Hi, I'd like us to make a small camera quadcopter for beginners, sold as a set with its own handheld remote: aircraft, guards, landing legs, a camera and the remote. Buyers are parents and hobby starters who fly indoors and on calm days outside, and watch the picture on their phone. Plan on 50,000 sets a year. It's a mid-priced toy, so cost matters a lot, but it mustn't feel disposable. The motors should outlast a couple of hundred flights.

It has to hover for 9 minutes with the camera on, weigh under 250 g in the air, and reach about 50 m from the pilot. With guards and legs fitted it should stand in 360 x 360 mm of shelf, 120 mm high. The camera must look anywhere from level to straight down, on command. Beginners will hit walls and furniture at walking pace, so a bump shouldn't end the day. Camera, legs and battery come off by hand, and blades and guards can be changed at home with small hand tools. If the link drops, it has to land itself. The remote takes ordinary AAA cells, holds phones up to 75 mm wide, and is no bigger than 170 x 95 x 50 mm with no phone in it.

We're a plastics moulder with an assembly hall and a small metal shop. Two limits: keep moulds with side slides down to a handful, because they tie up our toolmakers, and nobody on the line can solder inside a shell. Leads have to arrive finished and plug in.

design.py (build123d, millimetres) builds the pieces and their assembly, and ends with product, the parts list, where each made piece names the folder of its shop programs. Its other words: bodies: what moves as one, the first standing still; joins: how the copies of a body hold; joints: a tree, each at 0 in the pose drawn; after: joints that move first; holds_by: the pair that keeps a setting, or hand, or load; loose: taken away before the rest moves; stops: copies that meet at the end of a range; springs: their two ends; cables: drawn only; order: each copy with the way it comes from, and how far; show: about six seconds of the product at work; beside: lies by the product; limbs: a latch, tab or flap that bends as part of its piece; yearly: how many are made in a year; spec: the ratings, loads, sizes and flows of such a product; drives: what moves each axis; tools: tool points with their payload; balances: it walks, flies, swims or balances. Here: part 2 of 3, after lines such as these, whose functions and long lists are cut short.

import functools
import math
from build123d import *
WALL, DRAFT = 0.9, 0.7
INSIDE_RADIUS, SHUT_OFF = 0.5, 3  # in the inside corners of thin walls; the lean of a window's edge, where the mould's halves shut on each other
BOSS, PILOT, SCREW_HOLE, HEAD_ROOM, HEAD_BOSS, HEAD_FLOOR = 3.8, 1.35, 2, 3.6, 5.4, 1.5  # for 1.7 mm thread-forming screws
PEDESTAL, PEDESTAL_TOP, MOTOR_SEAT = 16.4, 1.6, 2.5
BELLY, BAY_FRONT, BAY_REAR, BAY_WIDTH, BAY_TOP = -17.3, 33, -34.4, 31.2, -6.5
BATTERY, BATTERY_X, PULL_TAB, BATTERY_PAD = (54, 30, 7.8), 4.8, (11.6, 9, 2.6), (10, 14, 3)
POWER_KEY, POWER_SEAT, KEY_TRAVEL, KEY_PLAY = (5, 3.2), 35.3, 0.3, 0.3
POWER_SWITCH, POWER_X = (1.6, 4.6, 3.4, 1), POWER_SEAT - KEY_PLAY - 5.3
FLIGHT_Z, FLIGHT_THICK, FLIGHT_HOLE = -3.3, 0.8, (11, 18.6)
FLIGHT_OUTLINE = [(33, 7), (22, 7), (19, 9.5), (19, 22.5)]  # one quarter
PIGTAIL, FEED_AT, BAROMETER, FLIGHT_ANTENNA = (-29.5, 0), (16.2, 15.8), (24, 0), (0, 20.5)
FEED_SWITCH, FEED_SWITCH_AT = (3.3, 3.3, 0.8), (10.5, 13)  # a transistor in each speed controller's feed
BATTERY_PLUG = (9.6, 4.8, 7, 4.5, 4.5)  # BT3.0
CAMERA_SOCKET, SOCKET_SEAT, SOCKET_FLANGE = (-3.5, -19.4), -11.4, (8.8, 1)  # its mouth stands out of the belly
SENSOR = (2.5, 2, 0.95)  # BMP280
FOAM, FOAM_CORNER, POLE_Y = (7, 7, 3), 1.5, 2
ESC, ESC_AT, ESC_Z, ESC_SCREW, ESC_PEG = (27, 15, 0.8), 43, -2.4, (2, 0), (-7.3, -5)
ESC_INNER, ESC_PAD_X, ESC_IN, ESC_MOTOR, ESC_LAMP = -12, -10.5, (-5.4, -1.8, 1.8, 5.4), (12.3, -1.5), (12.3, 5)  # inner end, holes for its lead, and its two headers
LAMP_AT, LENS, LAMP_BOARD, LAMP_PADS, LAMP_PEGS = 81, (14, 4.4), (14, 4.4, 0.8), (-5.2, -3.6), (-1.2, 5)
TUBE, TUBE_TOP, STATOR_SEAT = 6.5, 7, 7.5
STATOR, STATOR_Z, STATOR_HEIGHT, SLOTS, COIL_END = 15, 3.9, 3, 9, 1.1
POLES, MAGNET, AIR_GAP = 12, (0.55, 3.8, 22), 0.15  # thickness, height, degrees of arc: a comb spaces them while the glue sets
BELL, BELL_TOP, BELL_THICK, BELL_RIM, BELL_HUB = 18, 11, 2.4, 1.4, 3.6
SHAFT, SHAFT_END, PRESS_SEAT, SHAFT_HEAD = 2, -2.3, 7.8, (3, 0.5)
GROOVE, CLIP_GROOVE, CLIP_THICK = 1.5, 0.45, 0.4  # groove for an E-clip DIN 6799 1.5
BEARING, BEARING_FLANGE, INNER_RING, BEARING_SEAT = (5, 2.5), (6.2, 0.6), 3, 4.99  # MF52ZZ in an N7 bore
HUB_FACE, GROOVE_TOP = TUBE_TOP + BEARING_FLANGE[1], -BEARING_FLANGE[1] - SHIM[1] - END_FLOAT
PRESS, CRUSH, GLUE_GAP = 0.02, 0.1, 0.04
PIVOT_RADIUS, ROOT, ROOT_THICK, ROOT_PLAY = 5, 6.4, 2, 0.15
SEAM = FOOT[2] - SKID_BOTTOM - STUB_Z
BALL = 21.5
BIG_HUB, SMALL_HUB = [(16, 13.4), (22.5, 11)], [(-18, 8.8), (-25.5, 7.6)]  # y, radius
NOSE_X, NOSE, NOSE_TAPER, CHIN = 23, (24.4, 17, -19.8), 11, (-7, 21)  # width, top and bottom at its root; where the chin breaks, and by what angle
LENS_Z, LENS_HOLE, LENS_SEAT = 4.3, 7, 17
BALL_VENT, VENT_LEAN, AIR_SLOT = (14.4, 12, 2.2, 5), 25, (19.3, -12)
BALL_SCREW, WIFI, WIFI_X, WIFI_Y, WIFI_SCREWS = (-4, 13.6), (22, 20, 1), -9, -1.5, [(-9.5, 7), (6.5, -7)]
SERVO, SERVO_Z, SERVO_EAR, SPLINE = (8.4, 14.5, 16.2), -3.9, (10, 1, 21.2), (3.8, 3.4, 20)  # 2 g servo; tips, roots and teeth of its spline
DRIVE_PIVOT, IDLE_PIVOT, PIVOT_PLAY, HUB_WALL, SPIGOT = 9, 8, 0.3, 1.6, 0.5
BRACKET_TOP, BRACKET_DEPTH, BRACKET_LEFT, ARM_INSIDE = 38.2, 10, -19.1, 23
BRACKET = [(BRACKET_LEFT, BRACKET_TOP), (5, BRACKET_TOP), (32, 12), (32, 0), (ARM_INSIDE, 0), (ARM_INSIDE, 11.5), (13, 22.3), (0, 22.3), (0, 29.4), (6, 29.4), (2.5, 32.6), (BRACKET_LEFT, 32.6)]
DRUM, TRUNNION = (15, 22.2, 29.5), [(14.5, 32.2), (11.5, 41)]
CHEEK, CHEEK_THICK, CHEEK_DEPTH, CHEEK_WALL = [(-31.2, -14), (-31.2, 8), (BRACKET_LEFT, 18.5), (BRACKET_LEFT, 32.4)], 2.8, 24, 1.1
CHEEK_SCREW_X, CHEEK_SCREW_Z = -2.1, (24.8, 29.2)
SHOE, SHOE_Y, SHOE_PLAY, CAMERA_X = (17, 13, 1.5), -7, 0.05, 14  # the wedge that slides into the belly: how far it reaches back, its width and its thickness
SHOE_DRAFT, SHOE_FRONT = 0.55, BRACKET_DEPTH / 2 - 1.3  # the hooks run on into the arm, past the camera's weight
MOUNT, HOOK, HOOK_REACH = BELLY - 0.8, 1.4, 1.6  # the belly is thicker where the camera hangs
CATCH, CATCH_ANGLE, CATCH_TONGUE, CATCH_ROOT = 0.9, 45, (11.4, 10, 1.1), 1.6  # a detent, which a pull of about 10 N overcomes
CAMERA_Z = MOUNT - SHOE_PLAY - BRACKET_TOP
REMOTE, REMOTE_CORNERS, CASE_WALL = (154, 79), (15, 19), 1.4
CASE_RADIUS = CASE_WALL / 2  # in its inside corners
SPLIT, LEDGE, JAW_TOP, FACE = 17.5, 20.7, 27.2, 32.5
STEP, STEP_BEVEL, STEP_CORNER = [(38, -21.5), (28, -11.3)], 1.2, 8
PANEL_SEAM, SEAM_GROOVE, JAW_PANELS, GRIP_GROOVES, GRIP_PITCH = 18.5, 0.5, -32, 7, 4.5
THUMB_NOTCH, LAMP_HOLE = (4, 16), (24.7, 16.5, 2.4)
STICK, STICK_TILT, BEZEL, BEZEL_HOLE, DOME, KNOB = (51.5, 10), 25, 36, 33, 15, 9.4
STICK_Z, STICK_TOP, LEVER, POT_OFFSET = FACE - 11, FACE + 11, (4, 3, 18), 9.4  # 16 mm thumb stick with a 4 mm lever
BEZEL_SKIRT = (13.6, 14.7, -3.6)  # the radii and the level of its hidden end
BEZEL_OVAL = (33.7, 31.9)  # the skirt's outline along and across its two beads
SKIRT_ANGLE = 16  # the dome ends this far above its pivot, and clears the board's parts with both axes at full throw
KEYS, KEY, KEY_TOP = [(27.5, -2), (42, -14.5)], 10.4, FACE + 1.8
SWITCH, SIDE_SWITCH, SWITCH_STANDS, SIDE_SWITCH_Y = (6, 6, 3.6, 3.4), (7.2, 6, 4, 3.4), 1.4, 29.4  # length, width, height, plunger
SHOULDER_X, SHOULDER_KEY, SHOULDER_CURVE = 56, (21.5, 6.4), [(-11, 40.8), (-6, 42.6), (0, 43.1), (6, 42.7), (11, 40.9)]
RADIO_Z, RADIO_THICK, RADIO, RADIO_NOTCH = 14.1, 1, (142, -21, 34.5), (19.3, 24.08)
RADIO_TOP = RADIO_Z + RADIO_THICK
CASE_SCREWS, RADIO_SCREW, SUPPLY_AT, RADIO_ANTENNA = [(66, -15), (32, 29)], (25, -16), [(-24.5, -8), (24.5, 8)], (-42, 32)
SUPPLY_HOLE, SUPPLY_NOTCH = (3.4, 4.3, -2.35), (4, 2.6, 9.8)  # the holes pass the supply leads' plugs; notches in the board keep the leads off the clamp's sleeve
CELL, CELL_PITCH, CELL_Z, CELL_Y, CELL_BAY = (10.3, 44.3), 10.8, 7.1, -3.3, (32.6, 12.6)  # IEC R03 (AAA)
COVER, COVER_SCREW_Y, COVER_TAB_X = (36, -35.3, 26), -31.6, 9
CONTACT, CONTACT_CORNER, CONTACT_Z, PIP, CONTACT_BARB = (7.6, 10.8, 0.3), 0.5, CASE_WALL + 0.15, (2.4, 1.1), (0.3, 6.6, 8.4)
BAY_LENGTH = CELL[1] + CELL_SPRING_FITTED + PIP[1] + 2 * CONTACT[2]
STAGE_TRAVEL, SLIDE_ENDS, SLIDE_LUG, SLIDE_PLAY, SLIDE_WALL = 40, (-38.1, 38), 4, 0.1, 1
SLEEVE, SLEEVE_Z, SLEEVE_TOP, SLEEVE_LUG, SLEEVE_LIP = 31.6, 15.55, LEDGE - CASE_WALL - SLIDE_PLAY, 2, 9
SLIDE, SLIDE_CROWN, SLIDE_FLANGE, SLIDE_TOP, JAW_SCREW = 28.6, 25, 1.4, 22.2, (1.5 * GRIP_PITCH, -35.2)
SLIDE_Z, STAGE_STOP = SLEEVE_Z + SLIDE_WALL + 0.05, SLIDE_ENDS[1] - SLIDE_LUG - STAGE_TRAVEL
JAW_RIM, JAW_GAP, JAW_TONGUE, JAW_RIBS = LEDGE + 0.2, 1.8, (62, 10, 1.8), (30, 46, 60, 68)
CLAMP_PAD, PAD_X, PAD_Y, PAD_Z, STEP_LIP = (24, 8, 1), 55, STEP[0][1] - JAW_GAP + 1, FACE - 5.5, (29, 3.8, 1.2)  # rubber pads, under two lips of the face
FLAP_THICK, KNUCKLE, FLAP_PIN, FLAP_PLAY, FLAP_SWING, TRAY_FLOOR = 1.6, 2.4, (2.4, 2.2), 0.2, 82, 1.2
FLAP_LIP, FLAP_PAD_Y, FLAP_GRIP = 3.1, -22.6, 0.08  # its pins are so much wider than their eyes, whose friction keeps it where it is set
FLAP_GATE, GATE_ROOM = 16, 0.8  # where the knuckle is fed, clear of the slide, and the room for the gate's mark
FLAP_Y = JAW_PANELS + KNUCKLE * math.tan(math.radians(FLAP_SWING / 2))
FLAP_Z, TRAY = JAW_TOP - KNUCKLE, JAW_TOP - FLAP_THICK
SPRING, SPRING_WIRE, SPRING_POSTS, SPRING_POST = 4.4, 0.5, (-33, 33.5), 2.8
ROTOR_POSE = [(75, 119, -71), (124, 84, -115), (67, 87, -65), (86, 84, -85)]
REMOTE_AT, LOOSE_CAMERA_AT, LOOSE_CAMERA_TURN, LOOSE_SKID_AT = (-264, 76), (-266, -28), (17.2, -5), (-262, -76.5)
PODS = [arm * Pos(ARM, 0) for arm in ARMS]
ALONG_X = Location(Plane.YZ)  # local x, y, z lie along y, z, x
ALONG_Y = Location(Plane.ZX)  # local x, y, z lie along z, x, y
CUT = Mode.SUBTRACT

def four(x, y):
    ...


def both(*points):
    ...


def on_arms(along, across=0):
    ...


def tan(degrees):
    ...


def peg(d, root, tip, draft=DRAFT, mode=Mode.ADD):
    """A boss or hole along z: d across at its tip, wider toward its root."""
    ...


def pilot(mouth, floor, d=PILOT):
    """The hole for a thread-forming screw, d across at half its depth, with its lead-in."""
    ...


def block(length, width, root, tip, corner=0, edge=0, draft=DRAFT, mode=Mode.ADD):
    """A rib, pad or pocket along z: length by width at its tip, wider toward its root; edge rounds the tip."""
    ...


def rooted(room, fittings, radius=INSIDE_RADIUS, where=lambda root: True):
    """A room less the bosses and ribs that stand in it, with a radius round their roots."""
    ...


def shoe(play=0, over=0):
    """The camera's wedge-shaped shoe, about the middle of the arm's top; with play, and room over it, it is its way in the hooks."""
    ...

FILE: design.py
def make_magnet():
    """It stands a little above the stator, whose pull holds the rotor down on its upper bearing."""
    with BuildPart() as magnet:
        with BuildSketch(Plane.XZ), Locations((STATOR / 2 + AIR_GAP, HUB_FACE)):
            Rectangle(MAGNET[0] - GLUE_GAP / 2, MAGNET[1], align=(Align.MIN, Align.MAX))
        revolve(axis=Axis.Z, revolution_arc=MAGNET[2])
    return magnet.part


@functools.cache
def make_stator_core():
    with BuildPart() as core:
        with BuildSketch(Plane.XY.offset(STATOR_Z)):
            Circle(STATOR / 2)
            Circle(STATOR / 2 - 0.6, mode=CUT)
            with PolarLocations(STATOR / 2, SLOTS, 180 / SLOTS):
                Rectangle(2, 1.1, mode=CUT)
            with PolarLocations(5.4, SLOTS):
                Rectangle(3.4, 1.3)
            Circle(4.2)
            Circle(TUBE / 2, mode=CUT)
        extrude(amount=STATOR_HEIGHT)
    return core.part


def make_winding():
    with BuildPart() as coil:
        for radius, width in ((4.3, 2.7), (6.6, 3.9)):
            with BuildSketch(Plane.YZ.offset(radius)), Locations((0, STATOR_Z + STATOR_HEIGHT / 2)):
                RectangleRounded(width, STATOR_HEIGHT + 2 * COIL_END, width / 2 - 0.3)
        loft()
    with BuildPart() as winding:
        with PolarLocations(0, SLOTS):
            add(coil.part)
        with BuildSketch(Plane.XY.offset(STATOR_Z - 0.9)):  # the wire's runs from coil to coil
            Circle(4.8)
            Circle(4.1, mode=CUT)
        extrude(amount=0.6)
        add(make_stator_core(), mode=CUT)
    return winding.part


def make_outer_ring():  # MF52ZZ, its flange standing on z = 0
    with BuildPart() as ring:
        peg(BEARING[0], BEARING_FLANGE[1], BEARING_FLANGE[1] - BEARING[1], 0)
        peg(BEARING_FLANGE[0], 0, BEARING_FLANGE[1], 0)
        peg(INNER_RING + 0.1, -3, 1, 0, CUT)
        peg(4.3, 1, BEARING_FLANGE[1] - 0.15, 0, CUT)  # the shield lies back
    return ring.part


def make_inner_ring():
    with BuildPart() as ring:
        peg(INNER_RING, BEARING_FLANGE[1], BEARING_FLANGE[1] - BEARING[1], 0)
        peg(SHAFT, -3, 1, 0, CUT)
    return ring.part


def make_clip():  # DIN 6799 1.5
    with BuildPart() as clip:
        with BuildSketch():
            Circle(2)
            Circle(GROOVE / 2, mode=CUT)
            Polygon((0, -0.55), (2.2, -1), (2.2, 1), (0, 0.55), align=None, mode=CUT)
        extrude(amount=CLIP_THICK)
    return clip.part


def make_screw(d, length, head, height, point):
    """A pan head screw with a cross recess."""
    with BuildPart() as screw:
        peg(head, 0, height, 0)
        fillet(screw.edges().group_by(Axis.Z)[-1], height / 2)
        peg(d, 0, point - length, 0)
        peg(d - point * 2 * tan(27), point - length, -length, 27)
        with Locations((0, 0, height)), PolarLocations(0, 2, angular_range=180):
            Box(0.55 * head, 0.14 * head, height, mode=CUT)
    return screw.part


def make_tapping_screw(d, length):
    return make_screw(d, length, round(1.9 * d, 1), round(0.83 * d, 1), 0.8 * d)


# ---------------------------------------------------------------- Aircraft electrics


def make_flight_board():
    half = FLIGHT_OUTLINE + [(-x, y) for x, y in FLIGHT_OUTLINE[::-1]]
    with BuildPart() as board:
        with BuildSketch() as outline:
            Polygon(*half, *[(-x, -y) for x, y in half], align=None)
            fillet(outline.vertices(), 1.5)
            with Locations(*four(*FLIGHT_HOLE)):
                Circle(SCREW_HOLE / 2, mode=CUT)
        extrude(amount=FLIGHT_THICK)
    return board.part


def make_speed_controller():
    with BuildPart() as board:
        with BuildSketch():
            with Locations((ESC_INNER + ESC[0] / 2, 0)):
                RectangleRounded(ESC[0], ESC[1], 1)
            with Locations(ESC_SCREW):
                Circle(SCREW_HOLE / 2, mode=CUT)
            with Locations(ESC_PEG):
                Circle(0.75, mode=CUT)
        extrude(amount=ESC[2])
    return board.part


def make_lamp_board():
    with BuildPart() as board:
        with BuildSketch():
            SlotOverall(*LAMP_BOARD[:2])
        extrude(amount=LAMP_BOARD[2])
    return board.part


def make_barometer():
    with BuildPart() as sensor:
        block(*SENSOR[:2], 0, SENSOR[2], corner=0.2, draft=0)
        peg(0.3, SENSOR[2], SENSOR[2] - 0.2, 0, CUT)  # its vent
    return sensor.part


def make_feed_switch():
    with BuildPart() as chip:
        block(*FEED_SWITCH[:2], 0, FEED_SWITCH[2], corner=0.2, draft=0)
    return chip.part


def make_pad(length, width, thick):
    with BuildPart() as pad:
        block(length, width, 0, thick, corner=FOAM_CORNER, draft=0)
    return pad.part


def make_battery():
    length, width, fold = PULL_TAB
    with BuildPart() as cell:
        Box(*BATTERY, align=(Align.CENTER, Align.CENTER, Align.MIN))
        fillet(cell.edges().filter_by(Axis.X), 2.5)
        fillet(cell.edges().group_by(Axis.X)[-1], 1.5)
        with BuildSketch(Plane.XZ), Locations((-BATTERY[0] / 2, BATTERY[2])):  # its pull tab of tape is folded down behind the door
            Polygon((0, 0), (-length, 0), (-length, -fold), (0.2 - length, -fold), (0.2 - length, -0.2), (0, -0.2), align=None)
        extrude(amount=width / 2, both=True)
    return cell.part


def make_socket(size, flange=None):
    """A shrouded socket with a key way; its leads leave at z = 0."""
    length, width, height, mouth, _ = size
    with BuildPart() as socket:
        block(length, width, 0, height, corner=0.4, draft=0)
        if flange:
            block(flange[0], width, 0, flange[1], corner=0.4, draft=0)
        block(length - 1.2, width - 1.2, height, height - mouth, draft=0, mode=CUT)
        with Locations((0, width / 2 - 0.3)):
            block(1.2, 1, height, height - mouth, draft=0, mode=CUT)
    return socket.part


def make_plug(size):
    """The keyed plug for that socket, at its place in it."""
    length, width, height, mouth, grip = size
    with BuildPart() as plug:
        block(length - 1.2 + PRESS, width - 1.2 + PRESS, height, height - mouth, draft=0)
        with Locations((0, width / 2 - 0.5)):
            block(1, 0.8, height, height - mouth, draft=0)
        block(length - 0.4, width - 0.2, height, height + grip, corner=0.6, draft=0)
    return plug.part


def make_switch(length, width, height, plunger):
    """A tactile switch's case, along z; its plunger has KEY_TRAVEL to go."""
    with BuildPart() as case:
        block(length, width, 0, height, corner=0.3, draft=0)
        peg(plunger + 0.1, height, height - 1 - KEY_TRAVEL, 0, CUT)
    return case.part


def make_plunger(height, d, stands):
    with BuildPart() as plunger:
        peg(d, height - 1, height + stands, 0)
    return plunger.part


# ---------------------------------------------------------------- Camera


def ball_half(side, inset=0):
    """The front (1) or back (-1) half of the ball with its two hubs, as a solid."""
    with BuildPart() as turned:
        with BuildSketch():
            Circle(BALL - inset)
            for (y0, r0), (y1, r1) in (BIG_HUB, SMALL_HUB):
                y1, r0, r1 = y1 + math.copysign(0.05, y1), r0 - 1.25 * inset, r1 - 1.25 * inset
                Polygon(*[(0, y0), (side * r0, y0), (side * r1, y1), (0, y1)][:: 1 if side * y1 > 0 else -1], align=None)
            split(bisect_by=Plane.YZ, keep=Keep.TOP if side > 0 else Keep.BOTTOM)
        revolve(axis=Axis.Y, revolution_arc=180)
    with BuildPart() as half:
        add(Rot(0, -90, 0) * turned.part)
        with Locations(ALONG_X), Locations(((BIG_HUB[1][0] + SMALL_HUB[1][0]) / 2, 0)):  # the hubs' end faces have draft
            between = BIG_HUB[1][0] - SMALL_HUB[1][0] - 2 * (HUB_WALL if inset else 0)
            block(between - 4 * BALL * tan(DRAFT), 3 * BALL, -side, 2 * side * BALL, mode=Mode.INTERSECT)
        if inset == WALL:
            ends = [f for f in half.faces() if abs(f.normal_at().Y) > 0.99]
            fillet([e for f in ends for e in f.edges() if abs(e.center().X) > 1], INSIDE_RADIUS)
    return half.part


def nose(inset=0):
    with BuildPart() as pad:
        width, top, bottom = NOSE
        with BuildSketch(Plane.YZ.offset(7)), Locations((0, (top + bottom) / 2)):
            SlotOverall(top - bottom - 2 * inset, width - 2 * inset, rotation=90)
        extrude(amount=NOSE_X - 6, taper=NOSE_TAPER)
        with BuildSketch(Plane.XZ) as side:  # a flat face, and a chin that falls back
            x = NOSE_X - inset
            Polygon((x, BALL), (x, CHIN[0]), (x - 20 * tan(CHIN[1]), CHIN[0] - 20), (x + 5, CHIN[0] - 20), (x + 5, BALL), align=None)
            fillet(side.vertices().sort_by_distance((x, CHIN[0]))[0], 8 - inset)
        extrude(amount=BALL, both=True, mode=CUT)
        faces = [f for f in pad.faces() if f.normal_at().X > 0.8]
        fillet([e for f in faces for e in f.edges() if sum(e in g.edges() for g in faces) == 1], INSIDE_RADIUS if inset else 1)
    return pad.part


def servo_rib(y, side):
    """A rib across the ball, notched for the servo's case."""
    with BuildPart() as rib:
        with Locations(ALONG_X), Locations((y, SERVO_Z)):
            block(1.2, SERVO_EAR[2] + 1.5, side * NOSE_X, 0)
            block(3, SERVO[2] + 0.1, 0, side * (SERVO[0] / 2 + 0.05), mode=CUT)
    return rib.part


def pivot_bores():
    with Locations(ALONG_Y):
        peg(DRIVE_PIVOT + PIVOT_PLAY, BIG_HUB[1][0] + 1, BIG_HUB[1][0] - 3.5, 0, CUT)
        peg(IDLE_PIVOT + PIVOT_PLAY, SMALL_HUB[1][0] - 1, SMALL_HUB[1][0] + 3.5, 0, CUT)


BALL_SCREWS = [ALONG_X * Pos(BALL_SCREW[0], way * BALL_SCREW[1]) for way in (-1, 1)]


def make_ball_front():
    with BuildPart() as fittings:
        add([servo_rib(SERVO_EAR[0] - 0.7, 1), servo_rib(SERVO_EAR[0] + 3.8, 1)])
        with Locations(*BALL_SCREWS):
            peg(BOSS, NOSE_X, 0)
    with BuildPart() as barrel:
        with Locations(ALONG_X * Pos(0, LENS_Z)):
            peg(LENS_HOLE + 2.2, NOSE_X, LENS_SEAT)
    with BuildPart() as front:
        add([ball_half(1), nose()])
        add(ball_half(1, WALL) + rooted(nose(WALL), barrel.part, where=lambda root: root.X > LENS_SEAT + 1) - barrel.part - fittings.part, mode=CUT)
        pivot_bores()
        with Locations(*BALL_SCREWS):
            peg(BOSS - 0.4, 0, -SPIGOT, 5)  # locates the back
            pilot(-SPIGOT, 6)
        with Locations(ALONG_X * Pos(0, LENS_Z)):
            peg(LENS_HOLE, LENS_SEAT - 1, NOSE_X + 1, mode=CUT)
        with Locations(ALONG_X * Pos(*BALL_VENT[:2]) * Rot(0, 0, VENT_LEAN)):
            block(*BALL_VENT[2:], BALL, 2, corner=1, mode=CUT)  # vent
    return front.part


def make_ball_back():
    with BuildPart() as fittings:
        add(servo_rib(SERVO_EAR[0] + SERVO_EAR[1] + 0.7, -1))
        with Locations(*BALL_SCREWS):
            peg(HEAD_BOSS, -BALL, 0)
        with Locations(ALONG_X), Locations(*WIFI_SCREWS):
            peg(BOSS, -BALL, WIFI_X)
    with BuildPart() as back:
        add(ball_half(-1))
        add(ball_half(-1, WALL) - fittings.part, mode=CUT)
        pivot_bores()
        with Locations(*BALL_SCREWS):
            peg(HEAD_ROOM, -BALL, -HEAD_FLOOR, mode=CUT)
            peg(BOSS - 0.3, 1, -SPIGOT, 5, CUT)
            peg(SCREW_HOLE, -2, 1, 0, CUT)
        with Locations(ALONG_X), Locations(*WIFI_SCREWS):
            pilot(WIFI_X, WIFI_X - 5)
        with Locations(ALONG_X * Pos(*AIR_SLOT)):
            block(4.4, 5, 0, -2.6, mode=CUT)  # air slot under the big hub
    return back.part


def spline(play, y0, y1, mode):
    """The servo's serrated spline, or with play its socket."""
    tips, roots, teeth = SPLINE
    with BuildSketch(Plane.ZX.offset(y0)) as section:
        Polygon(*[Vector((d + play) / 2, 0).rotate(Axis.Z, (k + part) * 360 / teeth) for k in range(teeth) for d, part in ((tips, -0.1), (tips, 0.1), (roots, 0.4), (roots, 0.6))], align=None)
    extrude(section.sketch, amount=y1 - y0, mode=mode)


def hook_ways():
    """The blind ways in the arm's top that the belly's two hooks run into, beside and under the shoe."""
    with BuildPart() as ways:
        with Locations(ALONG_X), Locations((SHOE_Y, BRACKET_TOP - 1)), GridLocations(SHOE[1] + HOOK - HOOK_REACH, 0, 2, 1):
            block(HOOK + HOOK_REACH + 0.4, 2 * (SHOE[2] + HOOK - 0.5), -BRACKET_DEPTH, SHOE_FRONT, draft=SHOE_DRAFT)
    return ways.part


def make_camera_arm():
    half, stub_end = BRACKET_DEPTH / 2, SERVO[1] + 3.5
    with BuildSketch(Plane.YZ) as profile:
        Polygon(*BRACKET[::-1], align=None)
        fillet([v for v in profile.vertices() if v.X > 1 and v.Y > 1], 1.6)
    with BuildPart() as drum:
        peg(DRUM[0], DRUM[1], DRUM[2], 0)
        with BuildSketch(Plane.XZ), Locations((0, (DRUM[1] + DRUM[2]) / 2)):
            high = (DRUM[2] - DRUM[1]) / 2 - 0.02
            Polygon((0, high), (-8, high - 0.15), (-8, 0.15 - high), (0, -high), (8, 0.15 - high), (8, high - 0.15), align=None)
        extrude(amount=DRUM[0], both=True, mode=Mode.INTERSECT)
    with BuildPart() as arm:
        extrude(profile.sketch, amount=half, both=True, taper=1)
        chamfer(arm.faces().sort_by(Axis.X)[-1].edges(), 0.6)
        with Locations(ALONG_X), Locations((SHOE_Y, BRACKET_TOP - 0.73)):
            block(CATCH_TONGUE[1], 1.4, 0, half, draft=0.55)  # a square edge for the belly's detent
        add(drum.part)
        with Locations(ALONG_Y):
            peg(TRUNNION[0][0], ARM_INSIDE + 0.1, TRUNNION[0][1], 0)
            peg(DRIVE_PIVOT, ARM_INSIDE + 0.1, ARM_INSIDE - 0.25, 82)  # the ball bears on this cone
            peg(TRUNNION[1][0], TRUNNION[0][1], TRUNNION[1][1], 0)
            chamfer(arm.edges().group_by(Axis.Y)[-1], 0.5)
            peg(DRIVE_PIVOT, ARM_INSIDE, stub_end, 0)
            peg(TRUNNION[1][0] - 3.8, TRUNNION[1][1], ARM_INSIDE + 1.5, 1, CUT)
        with Locations((half + 0.1, ARM_INSIDE - 0.5, 0)):
            Box(half, TRUNNION[1][1], TRUNNION[0][0], align=(Align.MIN, Align.MIN, Align.CENTER), mode=CUT)  # the trunnion is flat in front
        with Locations(ALONG_X):
            with Locations((BRACKET_LEFT / 2 - 2, 27.8)):
                block(-BRACKET_LEFT - 4.1, 10.4, 0, 2 * CHEEK_SCREW_X)  # lug for the cheek
            with Locations((SHOE_Y, BRACKET_TOP - 2.9)), GridLocations(SHOE[1] / 2, 0, 2, 1):
                block(1.2, 3.6, 1 - half, -SHOE[0], draft=SHOE_DRAFT)  # ribs under the shoe
            with Locations((0.5, (DRUM[1] + DRUM[2]) / 2)):
                block(10, 4.8, -DRUM[0], half - 1, corner=1, mode=CUT)  # cored from behind
            with Locations((BRACKET_LEFT + 9.8, 27.8)):
                block(5, 7.6, -half, -1.1, mode=CUT)  # so is the lug, beyond its screws
            with Locations((SHOE_Y, BRACKET_TOP - 3.1)):
                block(SHOE[1] / 2 - 2, 2.2, -half - 0.5, half - 1.5, draft=SHOE_DRAFT, mode=CUT)
            with Locations((BRACKET_LEFT + 6.2, BRACKET_TOP - 1.7)):
                block(1.1, 3, half + 0.5, half - 0.5, draft=2, mode=CUT)  # nick in the top bar
        add(hook_ways(), mode=CUT)
        add(Pos(0, 0, BRACKET_TOP) * shoe())
        with BuildSketch(Plane.YZ.offset(-half - 0.5)):
            Polygon((4.3, 36.4), (3.7, 33.8), (8.4, 29.6), (8.4, 24), (13.8, 24), (24.6, 12.2), (24.6, 8.6), (30.4, 8.6), (30.4, 11.3), align=None)
        extrude(amount=BRACKET_DEPTH - 0.7, taper=0.6, dir=(1, 0, 0), mode=CUT)
        spline(0.05, stub_end, stub_end + 3.3, CUT)
        with Locations(ALONG_Y):
            peg(SPLINE[1] - 0.1, stub_end, stub_end + 0.4, 45, CUT)
            with Locations(*[(z, CHEEK_SCREW_X) for z in CHEEK_SCREW_Z]):
                pilot(BRACKET_LEFT, BRACKET_LEFT + 5.5)
    return arm.part


def cheek_plate(near, far):
    """The cheek's cranked section between two depths from its inner face, drawn out along x."""
    shifts = (0, 1.15, 1.15, 0)
    line = lambda depth: [(y - depth, z + shift * depth / CHEEK_THICK) for (y, z), shift in zip(CHEEK, shifts)]
    with BuildPart() as plate:
        with BuildSketch(Plane.YZ) as section:
            Polygon(*line(near), *line(far)[::-1], align=None)
            fillet([v for v in section.vertices() if 0 < v.Y < 25], 3)
        extrude(amount=CHEEK_DEPTH, both=True)
    return plate.part


def make_camera_cheek():
    inner = CHEEK[0][0]
    with BuildPart() as cheek:
        add(cheek_plate(0, CHEEK_THICK))
        with BuildSketch(Plane.XZ) as outline:
            with Locations((0, (CHEEK[0][1] + CHEEK[-1][1]) / 2)):
                Rectangle(CHEEK_DEPTH, CHEEK[-1][1] - CHEEK[0][1] - 0.02)
            fillet(outline.vertices().group_by(Axis.Y)[0], 9)
            fillet(outline.vertices().group_by(Axis.Y)[-1], 2)
        extrude(amount=40, mode=Mode.INTERSECT)
        hollow = extrude(offset(outline.sketch, -CHEEK_WALL, mode=Mode.PRIVATE), amount=40, mode=Mode.PRIVATE)
        add(hollow & cheek_plate(CHEEK_WALL, CHEEK_THICK + 1), mode=CUT)  # a rim stiffens its outer face
        with Locations(ALONG_Y):
            peg(IDLE_PIVOT + 2.6, inner, SMALL_HUB[1][0] - 0.25, 2)
            peg(IDLE_PIVOT, SMALL_HUB[1][0] - 0.25, SMALL_HUB[1][0] + 3, 0)
            peg(IDLE_PIVOT - 2.8, SMALL_HUB[1][0] + 3, inner, 1, CUT)  # the lead runs through the pivot, and out by a slot
            with Locations(Rot(0, 0, -65) * Pos(4, 0)):
                block(6, 2.2, SMALL_HUB[1][0] + 3, inner, draft=1, mode=CUT)
            with Locations(*[(z, CHEEK_SCREW_X) for z in CHEEK_SCREW_Z]):
                peg(SCREW_HOLE, BRACKET_LEFT + 1, BRACKET_LEFT - 3, 0, CUT)
    return cheek.part


def make_servo_case():
    with BuildPart() as case:
        with Locations((0, 0.5 + SERVO[1] / 2, SERVO_Z)):
            Box(*SERVO)
        with Locations((0, SERVO_EAR[0] + SERVO_EAR[1] / 2, SERVO_Z)):
            Box(SERVO[0], *SERVO_EAR[1:])
        with Locations(ALONG_Y):
            peg(SERVO[0] - 0.4, SERVO[1], SERVO[1] + 3, 0)
            peg(SPLINE[0] + 0.1, SERVO[1] + 3, SERVO[1] - 1, 0, CUT)
    return case.part


def make_servo_output():
    with BuildPart() as output:
        with Locations(ALONG_Y):
            peg(SPLINE[0], SERVO[1] - 0.95, SERVO[1] + 3.4, 0)
        spline(0, SERVO[1] + 3.4, SERVO[1] + 6.6, Mode.ADD)
    return output.part


def make_lens_module():
    """Along z, from the face of its holder that is glued to the ball."""
    front = NOSE_X - LENS_SEAT - 0.3
    with BuildPart() as module:
        block(8.6, 8.6, 0, -5, corner=0.6, draft=0)
        peg(LENS_HOLE - 0.15, 0, front, 0)
        peg(2.6, front, front - 1, 55, CUT)
    return module.part


def make_wifi_board():
    with BuildPart() as board:
        block(WIFI[0], WIFI[1], 0, WIFI[2], corner=1.5, draft=0)
        for x, y, length, width, height in ((0, 0, 8, 8, 1), (7, 5, 5, 5, 0.9), (-7.5, -5, 4, 6, 1.8), (0, 7.6, 7, 2.6, 1.2), (0.5, -7.2, 3, 2.5, 0.8)):  # processor, radio, header, ribbon socket, crystal
            with Locations((x, y)):
                block(length, width, WIFI[2], WIFI[2] + height, draft=0)
        with Locations(*[(y - WIFI_Y, z) for y, z in WIFI_SCREWS]):
            peg(SCREW_HOLE, 0, WIFI[2], 0, CUT)
    return board.part


# ---------------------------------------------------------------- Remote


def case_outline(inset, z):
    with BuildSketch(Plane.XY.offset(z)) as outline:
        Rectangle(REMOTE[0] - 2 * inset, REMOTE[1] - 2 * inset)
        for corners, radius in zip(outline.vertices().group_by(Axis.Y)[::-1], REMOTE_CORNERS):
            fillet([outline.vertices().sort_by_distance(v)[0] for v in corners], radius - inset)
    return outline.sketch


def below_step(shift, z):
    """All that lies nearer than the step across the face, with the step moved toward the user."""
    right = [(REMOTE[0], -REMOTE[1]), (REMOTE[0], STEP[0][1] - shift), *[(x - shift * tan(22.5), y - shift) for x, y in STEP]]
    with BuildSketch(Plane.XY.offset(z)) as region:
        Polygon(*right, *[(-x, y) for x, y in right[::-1]], align=None)
    return region.sketch


def front_body(inset, bevelled=True):
    start, side = SPLIT - (1 if inset else 0), REMOTE[0] / 2 + 0.4 - inset
    with BuildSketch(Plane.XY.offset(LEDGE - inset)) as ledge:  # the face has round corners over it
        add(below_step(STEP_BEVEL - inset, 0))
        with Locations(*both((side + 10, STEP[0][1]))):
            Rectangle(20, 3 * STEP_CORNER)
        fillet([ledge.vertices().sort_by_distance(corner)[0] for corner in both((side, STEP[0][1]))], STEP_CORNER - inset)
    with BuildPart() as body:
        extrude(case_outline(inset, start), amount=FACE - inset - start, taper=1.5)
        extrude(ledge.sketch, amount=FACE - LEDGE + 1, taper=-1, mode=CUT)
        if bevelled:
            chamfer(body.faces().sort_by(Axis.Z)[-1].edges(), STEP_BEVEL - 0.2 - 0.4 * inset)
        with Locations((REMOTE[0] / 2 + 11.2, THUMB_NOTCH[0])):
            peg(THUMB_NOTCH[1] + 8 + 2 * inset, FACE + 1, FACE - 4.5 - inset, 20, CUT)
    return body.part


def back_body(inset):
    start = SPLIT + (2 if inset else 0)
    with BuildPart() as body:
        extrude(case_outline(inset - (start - SPLIT) * tan(1.5), start), amount=start - inset, dir=(0, 0, -1), taper=1.5)
        fillet(body.faces().sort_by(Axis.Z)[0].edges(), 3 - inset)
    return body.part

def cell_bay(grow):
    """The bay and the seat of its cover, as they are sunk in the back; grown by a wall, they are the hump inside."""
    with BuildPart() as bay:
        with Locations((0, CELL_Y)):
            block(CELL_BAY[0] + 2 * grow, BAY_LENGTH + 2 * grow, -1, CELL_BAY[1] + grow, draft=0.5)
        fillet(bay.edges().group_by(Axis.Z)[-1].filter_by(Axis.Y), CASE_RADIUS + grow)
        with Locations((0, (COVER[1] + COVER[2]) / 2)):
            block(COVER[0] + 0.3 + 2 * grow, COVER[2] - COVER[1] + 0.3 + 2 * grow, -1, CASE_WALL + grow, corner=2 + grow, draft=1)
    return bay.part


def seam_groove(length, width, face):
    block(length + 0.2, width + 0.2, face + 0.1, face - SEAM_GROOVE, draft=40, mode=CUT)


def under_lips():
    """The room under both lips of the face, which runs on through the ledge; a pad is stuck to its back."""
    with BuildPart() as room:
        with Locations(*both((PAD_X, PAD_Y - STEP_LIP[1] / 2))):
            block(STEP_LIP[0] + 0.4, STEP_LIP[1] - 0.1, LEDGE - CASE_WALL - 0.5, FACE - STEP_LIP[2], draft=SHUT_OFF)
        split(bisect_by=Plane((0, PAD_Y - 0.05, FACE - STEP_LIP[2]), z_dir=(0, -1, -tan(DRAFT))))
    return room.solids()


def make_remote_front():
    ceiling = FACE - CASE_WALL / 2
    with BuildPart() as front:
        add(front_body(0))
        fillet([e for e in front.edges() if abs(e.center().Z - LEDGE) < 0.01 and e.center().Y > STEP[0][1] - 2 and abs(e.center().X) < PAD_X + 1], CASE_RADIUS)  # behind the jaw
        add(front_body(CASE_WALL), mode=CUT)
        extrude(case_outline(0.65, SPLIT), amount=1.1, mode=CUT)
        with Locations(*both(*CASE_SCREWS)):
            peg(4.4, ceiling, RADIO_TOP)
            fillet(front.edges(Select.NEW), CASE_RADIUS)
            pilot(RADIO_TOP, RADIO_TOP + 8, 1.75)
        near, inner = SLIDE_ENDS[0] + 0.3, STEP[1][1] - STEP_BEVEL + CASE_WALL / 2
        for y0, y1, root in ((near, inner, LEDGE - CASE_WALL / 2), (inner, STAGE_STOP, ceiling)):  # the sleeve's guides run from its stop to the wall
            with Locations(*both((SLEEVE / 2 + SLIDE_PLAY + 0.65, (y0 + y1) / 2))):
                block(1.2, y1 - y0 + (0.1 if y0 == near else -0.1), root, SLEEVE_Z + 0.1)
        fillet([e for e in front.edges().filter_by(Axis.Y) if 1 < abs(e.center().X) - SLEEVE / 2 < 2 and e.center().Z > SLEEVE_TOP and e.length > 3], CASE_RADIUS)
        with Locations(*both((SLEEVE / 2 - 0.7, STAGE_STOP - 0.7))):
            block(3.6, 1.1, ceiling, SLEEVE_TOP + SLIDE_PLAY)  # holds the sleeve's tail down
        with Locations((0, SPRING_POSTS[1])):
            peg(SPRING_POST, ceiling, SLIDE_Z + 0.1, 0.5)
            with Locations((0, (REMOTE[1] / 2 - 1.2 - SPRING_POSTS[1]) / 2)):
                block(1.2, REMOTE[1] / 2 - 1.2 - SPRING_POSTS[1], ceiling, SLIDE_TOP + 0.3)
        with BuildSketch(Plane.YZ), Locations((STEP[0][1], FACE)):
            Polygon((0, 0), (1.1 - STEP_LIP[1], 0), (-STEP_LIP[1], -0.6), (-STEP_LIP[1], -STEP_LIP[2]), (-0.4, -STEP_LIP[2] - 0.1), align=None)
        lip = extrude(amount=STEP_LIP[0] / 2, both=True, mode=Mode.PRIVATE)
        with Locations(*both((PAD_X, 0))):
            add(lip)
        with Locations(*both((PAD_X, PAD_Y + 0.9))):
            block(STEP_LIP[0] + 1, 0.8, ceiling, LEDGE - CASE_WALL, draft=0.55)  # backs the wall behind each pad
        add(under_lips(), mode=CUT)
        with Locations(*both((PAD_X, STEP[0][1] - 0.3))):
            seam_groove(STEP_LIP[0], 0, FACE)  # the face's edge runs on behind each lip
        with Locations(LAMP_HOLE[:2]):
            peg(LAMP_HOLE[2] + 2.2, ceiling, RADIO_TOP + 2.5)  # light shaft
            fillet(front.edges(Select.NEW), CASE_RADIUS)
            peg(LAMP_HOLE[2], RADIO_TOP, FACE, 0.5, CUT)
        with BuildSketch(Plane.XY.offset(FACE)):
            with Locations(*both(STICK)):
                Circle(BEZEL_HOLE / 2)
            with Locations(*both(*KEYS)):
                Circle(KEY / 2 + 0.2)
        extrude(amount=-CASE_WALL - 0.1, mode=CUT)
        with Locations(*both((PANEL_SEAM, 14))):
            seam_groove(0, 56, FACE)
        with Locations((0, -REMOTE[1] / 2)):  # ways for the clamp's sleeve and slide
            block(SLEEVE + 2 * SLIDE_PLAY, 3.2, SPLIT - 1, SLEEVE_TOP + SLIDE_PLAY, draft=0, mode=CUT)
            block(SLIDE_CROWN + 0.5, 59, SPLIT - 1, SLIDE_TOP + 0.2, mode=CUT)
        with Locations(*both((JAW_TONGUE[0], STEP[0][1] - 0.6))):  # take the tongues of the shut jaw
            block(JAW_TONGUE[1] + 0.5, 3.6, SPLIT - 1, JAW_RIM + JAW_TONGUE[2] + 0.2, mode=CUT)
        shoulder_windows()
    return front.part


def shoulder_windows():
    with Locations(*[ALONG_Y * Pos(SPLIT, way * SHOULDER_X) for way in (-1, 1)]):
        block(SHOULDER_KEY[1] + 0.5, SHOULDER_KEY[0] + 0.5, REMOTE[1] / 2 - 5, REMOTE[1] / 2 + 1, corner=1.7, draft=0, mode=CUT)


CONTACT_ENDS = [Pos(0, CELL_Y) * Rot(0, 0, turn) * Pos(0, BAY_LENGTH / 2) for turn in (0, 180)]


def make_remote_back():
    floor = CASE_WALL / 2
    with BuildPart() as ramp:  # it wedges a contact's edge against the wall
        with BuildSketch(Plane.YZ):
            Polygon((-1.2, 4.5), (-CONTACT[2] + 0.03, 8), (-CONTACT[2] + 0.03, CELL_BAY[1] + 0.5), (-1.2, CELL_BAY[1] + 0.5), align=None)
        extrude(amount=0.45, both=True)
    with BuildPart() as back:
        add(back_body(0))
        extrude(case_outline(0.75, SPLIT), amount=1)
        add(back_body(CASE_WALL) - cell_bay(CASE_WALL), mode=CUT)
        add(cell_bay(0), mode=CUT)
        with Locations(*both(*CASE_SCREWS)):
            peg(7, floor, RADIO_Z, 1)
            fillet(back.edges(Select.NEW), CASE_RADIUS)
            peg(4.6, -1, RADIO_Z - 1.6, 1, CUT)
            peg(2.5, 0, RADIO_Z, 0, CUT)
        with Locations(*both(RADIO_SCREW)):
            peg(4.6, floor, RADIO_Z, 1)
            fillet(back.edges(Select.NEW), CASE_RADIUS)
            pilot(RADIO_Z, RADIO_Z - 8, 1.75)
        with Locations(*both(STICK, (STICK[0] + 4.5, 26.5), (KEYS[0][0] + 6, KEYS[0][1] - 4))):
            block(5, 1.1, floor, RADIO_Z)  # props under the board
            fillet(back.edges(Select.NEW), CASE_RADIUS)
        with Locations((0, COVER_SCREW_Y)):
            peg(4.6, 2 * CASE_WALL - 0.2, 8, 1)
            pilot(CASE_WALL, 7, 1.75)
        hump, wall = CELL_Y - BAY_LENGTH / 2 - floor, floor - REMOTE[1] / 2 + 0.2
        for y0, y1, root in ((hump, CELL_Y + BAY_LENGTH / 2, CELL_BAY[1] + floor), (wall, hump + 0.3, 2 * CASE_WALL - 0.2)):  # the sleeve's runners reach the wall
            with Locations(*both((7.5, (y0 + y1) / 2))):
                block(1.2, y1 - y0, root, SLEEVE_Z - 0.05)
        fillet([e for e in back.edges() if 6 < abs(e.center().X) < 9 and 5 < e.center().Z < SLEEVE_Z - 1 and e.length > 10], CASE_RADIUS)  # where they meet the bay, and the wall
        with Locations(*both((COVER_TAB_X, COVER[2] - 0.65))):  # for the cover's tabs
            block(5.6, 3.7, -1, 2 * CASE_WALL + 0.1, draft=0, mode=CUT)
        with Locations(*both((COVER_TAB_X, COVER[2] + 1.5))):
            block(5.6, 2, CASE_WALL, 2 * CASE_WALL + 0.1, draft=0, mode=CUT)
        with Locations(*CONTACT_ENDS):
            with Locations((CELL_PITCH / 2, 0)):  # a T-shaped rib holds the contacts to the wall
                block(CELL_PITCH - CONTACT[0] - 0.4, 2.2, CELL_BAY[1] + 0.5, 4, draft=0.5)
            with Locations((CELL_PITCH, SUPPLY_HOLE[2])):
                block(*SUPPLY_HOLE[:2], CELL_BAY[1] - 1, SPLIT, corner=0.5, draft=0, mode=CUT)  # for the supply lead and its plug
            with Locations(*both((CELL_PITCH + CONTACT[0] / 2 + 1.4, 0))):
                block(2.4, 2.2, CELL_BAY[1] + 0.5, 4, draft=0.5)
            for places, width in (([(CELL_PITCH / 2, -1.55)], CELL_PITCH - CONTACT[0] + 1.2), (both((CELL_PITCH + CONTACT[0] / 2 + 1, -1.55)), 3.2)):
                with Locations(*places):
                    block(width, 0.9, CELL_BAY[1] + 0.5, 4, draft=0.5)
            with Locations(*both((CELL_PITCH + CONTACT[0] / 2, 0)), (CONTACT[0] / 2, 0), (CELL_PITCH - CONTACT[0] / 2, 0)):
                add(ramp.part)
        with Locations((0, -REMOTE[1] / 2)):
            block(SLEEVE + 2 * SLIDE_PLAY, 6, SPLIT + 2, SLEEVE_Z - 0.05, draft=0, mode=CUT)
        shoulder_windows()
    return back.part


def make_cell_cover():
    with BuildPart() as cover:
        with Locations((0, (COVER[1] + COVER[2]) / 2)):
            block(COVER[0], COVER[2] - COVER[1], CASE_WALL, 0, corner=2, draft=0)
        with BuildSketch(Plane.YZ), Locations((COVER[2], 0)):
            Polygon((-0.6, 0.2), (1, 0.2), (1, CASE_WALL + 0.1), (2.6, CASE_WALL + 0.1), (2.6, CASE_WALL + 1.1), (-0.6, CASE_WALL + 1.1), align=None)
        tab = extrude(amount=2.5, both=True, mode=Mode.PRIVATE)
        with Locations(*both((COVER_TAB_X, 0))):
            add(tab)
        with Locations((0, COVER_SCREW_Y)):
            peg(2.4, 0, CASE_WALL, 0, CUT)
            peg(2.4, 0, 1, 45, CUT)
    return cover.part


def make_cover_screw():  # countersunk, 2.2 x 6.5
    with BuildPart() as screw:
        peg(2.2, 0, -1.1, 45)
        peg(2.2, -1.1, -5, 0)
        peg(0.6, -5, -6.5, 28)
        with PolarLocations(0, 2, angular_range=180):
            Box(2.2, 0.5, 1.6, mode=CUT)
    return screw.part


def contact_outline(cells):
    """One side of a contact's blank, from its foot up; a barb bites into the bay's rib."""
    (width, height, _), (barb, start, tip) = CONTACT, CONTACT_BARB
    half = (width + (cells - 1) * CELL_PITCH) / 2
    return [(half - CONTACT_CORNER, 0), (half, CONTACT_CORNER), (half, start - 0.4), (half + barb, start), (half + barb, start + 0.4), (half, tip), (half, height - CONTACT_CORNER), (half - CONTACT_CORNER, height)]


def make_contact(cells):
    """It lies in x and y. For each cell a pip rises toward +z, which meets a plus pole or centres a spring."""
    thick, side = CONTACT[2], contact_outline(cells)
    with BuildPart() as contact:
        with BuildSketch():
            Polygon(*side, *[(-x, y) for x, y in side[::-1]], align=None)
        extrude(amount=thick)
        with Locations((0, CELL_Z - CONTACT_Z)), GridLocations(CELL_PITCH, 0, cells, 1):
            peg(PIP[0], thick, thick + PIP[1], 45)
            peg(PIP[0], 0, PIP[1], 45, CUT)
    return contact.part


def make_coil(d, wire, length):
    with BuildPart() as spring:
        peg(d, 0, length, 0)
        peg(d - 2 * wire, 0, length, 0, CUT)
    return spring.part


def make_cell():  # IEC R03
    with BuildPart() as cell:
        peg(CELL[0], 0, CELL[1] - 1.2, 0)
        chamfer(cell.edges().filter_by(GeomType.CIRCLE), 0.4)
        peg(3.7, CELL[1] - 1.2, CELL[1], 0)
    return cell.part


def jaw_body(inset, bevelled=True):
    start = JAW_RIM - (1 if inset else 0)
    with BuildSketch() as plan:
        add(case_outline(0.12 + inset, 0))
        add(below_step(JAW_GAP + inset, 0), mode=Mode.INTERSECT)
        fillet(plan.vertices().group_by(Axis.X)[0] + plan.vertices().group_by(Axis.X)[-1], 3.4 - inset)
    with BuildPart() as body:
        extrude(Pos(0, 0, start) * plan.sketch, amount=JAW_TOP - inset - start, taper=1.5)
        if bevelled:
            chamfer(body.faces().sort_by(Axis.Z)[-1].edges(), 1.1 - 0.4 * inset)
    return body.part


def flap_tray(grow):
    """The sunk tray that the flap folds into; grown by a wall, it is the hump inside."""
    with BuildPart() as tray:
        with Locations((0, JAW_PANELS + 12)):
            block(2 * (PANEL_SEAM + grow), 24 + 2 * grow, JAW_TOP + 1, TRAY - grow)
    return tray.part


def make_phone_jaw():
    front, ceiling, far = -REMOTE[1] / 2, JAW_TOP - CASE_WALL / 2, STEP[0][1] - JAW_GAP
    with BuildPart() as pockets:  # between the ribs and the screws' bosses
        add(jaw_body(CASE_WALL, bevelled=False))
        with Locations((0, JAW_PANELS - 1.2)):
            block(2 * JAW_RIBS[0], 1.3, ceiling, JAW_RIM - 1, mode=CUT)
        with Locations(*both((JAW_SCREW[0], (front + JAW_PANELS) / 2))):
            block(BOSS, JAW_PANELS - front - 1.4, ceiling, JAW_RIM - 1, mode=CUT)
        with Locations(*both(*[(x, front) for x in JAW_RIBS])):
            block(1.1, 60, ceiling, JAW_RIM - 1, mode=CUT)
        with Locations((0, (front + JAW_PANELS) / 2 - 0.6)):
            block(2 * JAW_RIBS[0], JAW_PANELS - front - 1.2, ceiling, JAW_TOP - 2.3, mode=CUT)  # under the grip's grooves
        fillet([e for e in pockets.edges() if e.center().Z > JAW_RIM], CASE_RADIUS)
    with BuildPart() as fittings:
        add(flap_tray(TRAY_FLOOR))
        with Locations(*both((PANEL_SEAM + 1.85, FLAP_Y))):
            block(3.6, 5.4, ceiling, FLAP_Z - FLAP_PIN[0] / 2)  # eyes for the flap's pins
    with BuildPart() as jaw:
        add(jaw_body(0))
        add([pockets.part - fittings.part, flap_tray(0)], mode=CUT)
        with Locations(*both((JAW_TONGUE[0], far + 0.6))):
            block(JAW_TONGUE[1], 3.4, JAW_RIM, JAW_RIM + JAW_TONGUE[2], corner=0.9, edge=0.6, draft=0)
        with Locations((0, (front + 0.2 + SLIDE_ENDS[0] - 0.05) / 2)):  # this apron shuts the case's opening, and takes the sleeve home
            block(SLIDE_CROWN, SLIDE_ENDS[0] - front - 0.35, JAW_RIM + 0.1, SLEEVE_Z + 0.1, draft=0.55)
        with Locations((0, SLIDE_ENDS[0])):
            block(3.6, 1.1, SLEEVE_Z, SLIDE_Z + SLIDE_FLANGE + 0.1, corner=0.4, mode=CUT)  # for the mark of the slide's gate
        with Locations((0, SLIDE_ENDS[0] + 15)):
            block(SLIDE_CROWN + 0.1, 30, JAW_RIM - 0.1, SLIDE_TOP, draft=0, mode=CUT)  # seat of the slide
        with Locations(*both(JAW_SCREW)):
            pilot(SLIDE_TOP, SLIDE_TOP + 4.1)
        with BuildSketch(Plane.YZ), Locations((FLAP_Y, FLAP_Z)):  # for the knuckle; the raised flap leans on the edge over it
            room = KNUCKLE + FLAP_PLAY
            Polygon((JAW_PANELS - FLAP_Y, KNUCKLE), (-room, 0.7), (-room, -5), (room, -5), (room, KNUCKLE), align=None)
        extrude(amount=PANEL_SEAM, both=True, mode=CUT)
        with Locations((0, FLAP_Y + 10)):
            block(CLAMP_PAD[0] + 1.2, 20, JAW_TOP, SLIDE_TOP - 0.5, mode=CUT)  # for the folded flap's pad and lip
        with BuildSketch(Plane.YZ), Locations((FLAP_Y, FLAP_Z - 1)):
            SlotCenterToCenter(2, FLAP_PIN[0] - FLAP_GRIP, rotation=90)
        extrude(amount=PANEL_SEAM + FLAP_PIN[1], both=True, mode=CUT)
        with Locations((FLAP_GATE, FLAP_Y - KNUCKLE)):
            block(3.6, 2 * GATE_ROOM, JAW_RIM - 0.1, FLAP_Z + GATE_ROOM, mode=CUT)  # for the mark of the flap's gate
        with Locations(*both((PANEL_SEAM, JAW_PANELS - 5))):
            seam_groove(0, 10, JAW_TOP)
        with Locations((0, front)), GridLocations(GRIP_PITCH, 0, GRIP_GROOVES, 1):
            block(0.9, 8, JAW_TOP + 0.1, JAW_TOP - 1.2, corner=0.4, draft=30, mode=CUT)
    return jaw.part


def make_phone_flap():
    """It swings up until it leans over the phone, whose edge lies on its pad and under its lip."""
    half, tip = PANEL_SEAM - FLAP_PLAY, STEP[1][1] - JAW_GAP - 0.2
    with BuildPart() as flap:
        with BuildSketch(Plane.YZ):
            with Locations((FLAP_Y, FLAP_Z)):
                Circle(KNUCKLE)
            Polygon((FLAP_Y, FLAP_Z), (FLAP_Y + KNUCKLE, FLAP_Z), (FLAP_Y + KNUCKLE + 0.1, TRAY), (tip, TRAY), (tip, JAW_TOP - 0.9), (tip - 0.9, JAW_TOP), (FLAP_Y, JAW_TOP), align=None)
        extrude(amount=half, both=True)
        with BuildSketch(Plane.YZ), Locations((tip, TRAY)):
            Polygon((0, 0), (-3.4, 0), (-1.1, -FLAP_LIP), (-0.1, -FLAP_LIP), align=None)
        extrude(amount=CLAMP_PAD[0] / 2, both=True)
        with Locations((0, FLAP_Y, FLAP_Z)):
            Cylinder(FLAP_PIN[0] / 2, 2 * (half + FLAP_PIN[1]), rotation=(0, 90, 0))
        with Locations((0, FLAP_Y + 8)):
            seam_groove(0, 22, JAW_TOP)
    return flap.part


def make_phone_slide():
    """A ribbed channel, open below: the phone lies on its crown, and the spring runs inside. Its flanges run under the sleeve's lips."""
    (near, far), ceiling = SLIDE_ENDS, SLIDE_TOP - SLIDE_WALL - 0.1
    with BuildPart() as ribs:
        with Locations(*both((SPRING / 2 + 1, 0))):
            block(SLIDE_WALL, 2 * far, SLIDE_TOP, SLIDE_Z)
        with Locations(*both(JAW_SCREW)):
            block(2 * JAW_SCREW[0] - SPRING - 3, 5.4, SLIDE_TOP, SLIDE_Z)
        with Locations((0, SPRING_POSTS[0])):
            peg(SPRING_POST, SLIDE_TOP, SLIDE_Z + 0.1, 0.5)
    with BuildPart() as room:
        with Locations((0, (near + far) / 2 + SLIDE_WALL)):
            block(SLIDE_CROWN - 2 * SLIDE_WALL - 0.3, far - near - 0.1, SLIDE_Z - 0.5, ceiling)
        add(ribs.part, mode=CUT)
        fillet([e for e in room.edges().group_by(Axis.Z)[-1] if e.center().Y < far], INSIDE_RADIUS)
    with BuildPart() as slide:
        with Locations((0, (near + far) / 2)):
            block(SLIDE, far - near, SLIDE_Z, SLIDE_Z + SLIDE_FLANGE, corner=0.8, draft=0)
            block(SLIDE_CROWN - 0.1, far - near - 0.2, SLIDE_Z + SLIDE_FLANGE, SLIDE_TOP, corner=0.5)
        with Locations((0, far - SLIDE_LUG / 2)):
            block(SLIDE, SLIDE_LUG, SLIDE_Z + SLIDE_FLANGE, SLEEVE_TOP, corner=0.8, draft=0)  # stops on the sleeve's lips
        add(room.part, mode=CUT)
        with Locations((0, far)):
            block(SPRING_POST + 0.8, 2 * (far - SPRING_POSTS[1]) + SPRING_POST + 0.8, ceiling - 0.1, SLIDE_TOP + 0.1, draft=0, mode=CUT)  # for the case's post
        with Locations(*both(JAW_SCREW)):
            peg(HEAD_ROOM, SLIDE_Z, SLIDE_TOP - HEAD_FLOOR, mode=CUT)
            peg(SCREW_HOLE, SLIDE_Z, SLIDE_TOP, 0, CUT)
    return slide.part


LIP_PLACES = both(*[((SLIDE + SLIDE_CROWN) / 4 + SLIDE_PLAY, y) for y in (SLIDE_ENDS[0] + SLEEVE_LIP / 2 + 1.5, STAGE_STOP - SLEEVE_LIP / 2)])


def make_phone_sleeve():
    """A tray under the slide and its spring. The floor is open under each of its four lips."""
    (near, far), reach, under = SLIDE_ENDS, (SLIDE - SLIDE_CROWN) / 2, SLIDE_Z + SLIDE_FLANGE + SLIDE_PLAY
    with BuildPart() as sleeve:
        with BuildSketch(Plane.XY.offset(SLEEVE_Z)):
            with Locations((0, (near + far) / 2)):
                RectangleRounded(SLEEVE, far - near, 0.8)
            with Locations((0, far - SLIDE_LUG / 2)):
                RectangleRounded(SLEEVE + 2 * SLEEVE_LUG, SLIDE_LUG, 0.4)  # stops on the case's guides
        extrude(amount=SLEEVE_TOP - SLEEVE_Z)
        block(SLIDE + 2 * SLIDE_PLAY, 4 * far, SLEEVE_Z + SLIDE_WALL, SLEEVE_TOP, draft=0, mode=CUT)
        with Locations(*LIP_PLACES):
            block(reach, SLEEVE_LIP, under, SLEEVE_TOP, draft=0)
            block(reach, SLEEVE_LIP, SLEEVE_Z, under, draft=0, mode=CUT)
        with Locations(*both(JAW_SCREW)):
            peg(HEAD_ROOM, SLEEVE_Z, SLIDE_Z, 0, CUT)  # for the driver
    return sleeve.part


def make_bezel():
    """Its origin lies in the remote's face. The oval skirt keeps its bead on two sides only, so that the ring springs out of round as it snaps in under the face."""
    outer, hole, (inside, outside, end) = BEZEL / 2, BEZEL_HOLE / 2 - 0.05, BEZEL_SKIRT
    with BuildPart() as bezel:
        with BuildSketch(Plane.XZ) as section:
            Polygon((inside, end), (outside, end), (hole - 0.2, -3.1), (hole + 0.35, -CASE_WALL - 0.4), (hole + 0.35, -CASE_WALL - 0.05), (hole, -CASE_WALL), (hole, 0), (outer, 0), (outer, 0.6), (outer - 0.5, 1.3), (outer - 2, 1.3), (14, -1.6), (12.8, -1.6), (12.8, -2.5), align=None)
            fillet(section.vertices().group_by(Axis.Y)[-1], 0.6)
        revolve(axis=Axis.Z)
        with BuildSketch():
            Circle(outer)
            Ellipse(BEZEL_OVAL[0] / 2, BEZEL_OVAL[1] / 2, mode=CUT)
        extrude(amount=end, taper=-DRAFT, mode=CUT)
    return bezel.part


def lever_end(play, z0, z1, mode):
    with BuildSketch(Plane.XY.offset(z0)) as section:
        Circle((LEVER[0] + play) / 2)
        Rectangle(LEVER[1] + play, LEVER[0] + 1, mode=Mode.INTERSECT)
    extrude(section.sketch, amount=z1 - z0, mode=mode)


def make_stick_cap():
    """Its origin is the stick's pivot."""
    top = STICK_TOP - STICK_Z
    with BuildPart() as cap:
        Sphere(DOME, arc_size1=SKIRT_ANGLE, align=None)
        Sphere(DOME - 1.2, mode=CUT)
        peg(KNOB, DOME - 1.6, top, 1.5)
        fillet(cap.edges().group_by(Axis.Z)[-1], 0.9)
        with Locations((0, 0, top + 5)):
            Sphere(6, mode=CUT)  # hollow for the thumb
        peg(LEVER[0] + 2.4, DOME, 9, 1)
        lever_end(0.1, 9, LEVER[2], CUT)
        with Locations(*both((LEVER[1] / 2 + 0.4 - CRUSH, 0))):
            peg(0.8, LEVER[2], 10.5, 0)  # ribs that are crushed on the lever's flats
    return cap.part


def make_stick_module():
    """Its origin is the pivot; a potentiometer lies on two of its sides."""
    under = RADIO_TOP - STICK_Z
    with BuildPart() as module:
        block(16, 16, under, 4.4, corner=1.5, draft=0)
        with PolarLocations(POT_OFFSET, 2, 180, 180):
            block(3, 9.6, under, 3.8, corner=0.5, draft=0)
        block(12.2, 12.2, 5, under + 1, corner=1, draft=0, mode=CUT)
        Cylinder(1.55, 15.1, rotation=(0, 90, 0), mode=CUT)
    return module.part


def make_stick_yoke():
    with BuildPart() as yoke:
        Cylinder(1.5, 15, rotation=(0, 90, 0))
        Box(12, 7.4, 3.6)
        Box(8, 4.5, 4, mode=CUT)
        Cylinder(1.05, 8, rotation=(90, 0, 0), mode=CUT)
    return yoke.part


def make_stick_lever():
    with BuildPart() as lever:
        Cylinder(2.2, 4.4, rotation=(90, 0, 0))
        Cylinder(1, 7.4, rotation=(90, 0, 0))
        lever_end(0, 0, LEVER[2], Mode.ADD)
    return lever.part


def make_key():
    under = FACE - CASE_WALL - KEY_PLAY
    with BuildPart() as key:
        peg(KEY - 0.15, under, KEY_TOP, 1.2)
        fillet(key.edges().group_by(Axis.Z)[-1], 0.9)
        peg(KEY + 2, under, under - 1.1, 0)
        peg(KEY - 3, under - 1.1, KEY_TOP - 1.4, 1.2, CUT)
        with PolarLocations(0, 2, angular_range=180):
            block(3.2, 0.9, KEY_TOP - 1, RADIO_TOP + SWITCH[2] + SWITCH_STANDS, draft=0.5)
    return key.part


def shoulder_key_body(inset):
    inside = REMOTE[1] / 2 - CASE_WALL - KEY_PLAY - 1.3
    with BuildPart() as body:
        with Locations(ALONG_Y):
            block(SHOULDER_KEY[1] - 0.15 - 2 * inset, SHOULDER_KEY[0] - 0.15 - 2 * inset, inside - inset, 44, corner=1.7 - inset * 0.8)
        with BuildSketch():
            with BuildLine():
                curve = Spline([(x, y - inset) for x, y in SHOULDER_CURVE])
                Polyline(curve @ 1, (SHOULDER_CURVE[-1][0], 30), (SHOULDER_CURVE[0][0], 30), curve @ 0)
            make_face()
        extrude(amount=5, both=True, mode=Mode.INTERSECT)
    return body.part


def make_shoulder_key():
    """The right one, about the middle of its window's x and z; the left one is the same, turned over."""
    wall = REMOTE[1] / 2 - CASE_WALL - KEY_PLAY - 0.15
    with BuildPart() as rib:  # it presses the switch
        with Locations(ALONG_Y):
            block(SHOULDER_KEY[1], 1, 44, SIDE_SWITCH_Y + SIDE_SWITCH[2] + SWITCH_STANDS)
    with BuildPart() as pockets:
        add(shoulder_key_body(1.2) - rib.part)
        fillet([e for e in pockets.edges() if e.center().Y > wall and (e.center().Y > 39 or abs(e.center().X) < 1)], INSIDE_RADIUS)
    with BuildPart() as key:
        add(shoulder_key_body(0))
        with Locations(ALONG_Y), Locations((0, -2.8)):
            block(SHOULDER_KEY[1] + 2.4, SHOULDER_KEY[0] - 3.6, wall, wall - 1.15, corner=1, draft=0)
        add(pockets.part, mode=CUT)
        with Locations(ALONG_Y):
            block(SHOULDER_KEY[1] - 2.2, 1, wall, SIDE_SWITCH_Y + SIDE_SWITCH[2] + SWITCH_STANDS)
    return key.part


def make_radio_board():
    width, near, far = RADIO
    with BuildPart() as board:
        with BuildSketch() as outline:
            with Locations((0, (near + far) / 2)):
                Rectangle(width, far - near)
            fillet(outline.vertices().group_by(Axis.Y)[-1], 9)
            with Locations((0, near)):
                Rectangle(2 * RADIO_NOTCH[0], 2 * (RADIO_NOTCH[1] - near), mode=CUT)
            fillet([v for v in outline.vertices() if v.Y < 24.5], 1.5)
            with Locations(*both(*CASE_SCREWS, RADIO_SCREW)):
                Circle(1.25, mode=CUT)
            with Locations(*[(way * RADIO_NOTCH[0], way * SUPPLY_NOTCH[2]) for way in (-1, 1)]):
                RectangleRounded(*SUPPLY_NOTCH[:2], 0.8, mode=CUT)
        extrude(amount=RADIO_THICK)
    return board.part


# ---------------------------------------------------------------- Places

AIR = Pos(0, 0, SEAM)
FLIP = Rot(180, 0, 0)
MOTORS = [AIR * pod * Pos(0, 0, MOTOR_SEAT) for pod in PODS]
ROTORS = [Pos(motor.position) * Rot(0, 0, pose[0]) for motor, pose in zip(MOTORS, ROTOR_POSE)]
PIVOTS = [rotor * Pos(way * PIVOT_RADIUS, 0, BELL_TOP) for rotor in ROTORS for way in (1, -1)]
BLADES = [Pos(pivot.position) * Pos(0, 0, 0.04) * Rot(0, 0, ROTOR_POSE[k // 2][1 + k % 2]) for k, pivot in enumerate(PIVOTS)]
BLADE_NAMES = ["Blade B-1", "Blade B-2", "Blade A-1", "Blade A-2", "Blade B-3", "Blade B-4", "Blade A-3", "Blade A-4"]
BEARINGS = [motor * end for motor in MOTORS for end in (Pos(0, 0, TUBE_TOP), FLIP)]
ESCS = [AIR * arm * Pos(0, 0, ESC_Z) for arm in on_arms(ESC_AT)]
FLIGHT = AIR * Pos(0, 0, FLIGHT_Z)
POWER = FLIGHT * Pos(POWER_X, 0, FLIGHT_THICK + POWER_SWITCH[0] / 2) * Rot(0, 90, 0)
BATTERY_JOINT = AIR * Pos(PIGTAIL[0] + 0.6, (BATTERY_PLUG[2] + BATTERY_PLUG[4]) / 2, BELLY + WALL + BATTERY_PLUG[1] / 2) * Rot(90, 0, 0)  # tucked in behind the battery
CAMERA_JOINT = AIR * Pos(*CAMERA_SOCKET, SOCKET_SEAT + SOCKET_FLANGE[1]) * FLIP
FEEDS = [FLIGHT * Pos(x, y, FLIGHT_THICK) * Rot(0, 0, math.copysign(90, x)) for x, y in four(*FEED_AT)]
FEED_SWITCHES = [FLIGHT * Pos(*p, FLIGHT_THICK) for p in four(*FEED_SWITCH_AT)]
MOTOR_HEADERS, LAMP_HEADERS = ([esc * Pos(*at, ESC[2]) * Rot(0, 0, 90) for esc in ESCS] for at in (ESC_MOTOR, ESC_LAMP))
CAMERAS = [AIR * Pos(CAMERA_X, 0, CAMERA_Z), Pos(*LOOSE_CAMERA_AT, BALL) * Rot(0, 0, LOOSE_CAMERA_TURN[1]) * Rot(0, -LOOSE_CAMERA_TURN[0], 0) * ALONG_Y]
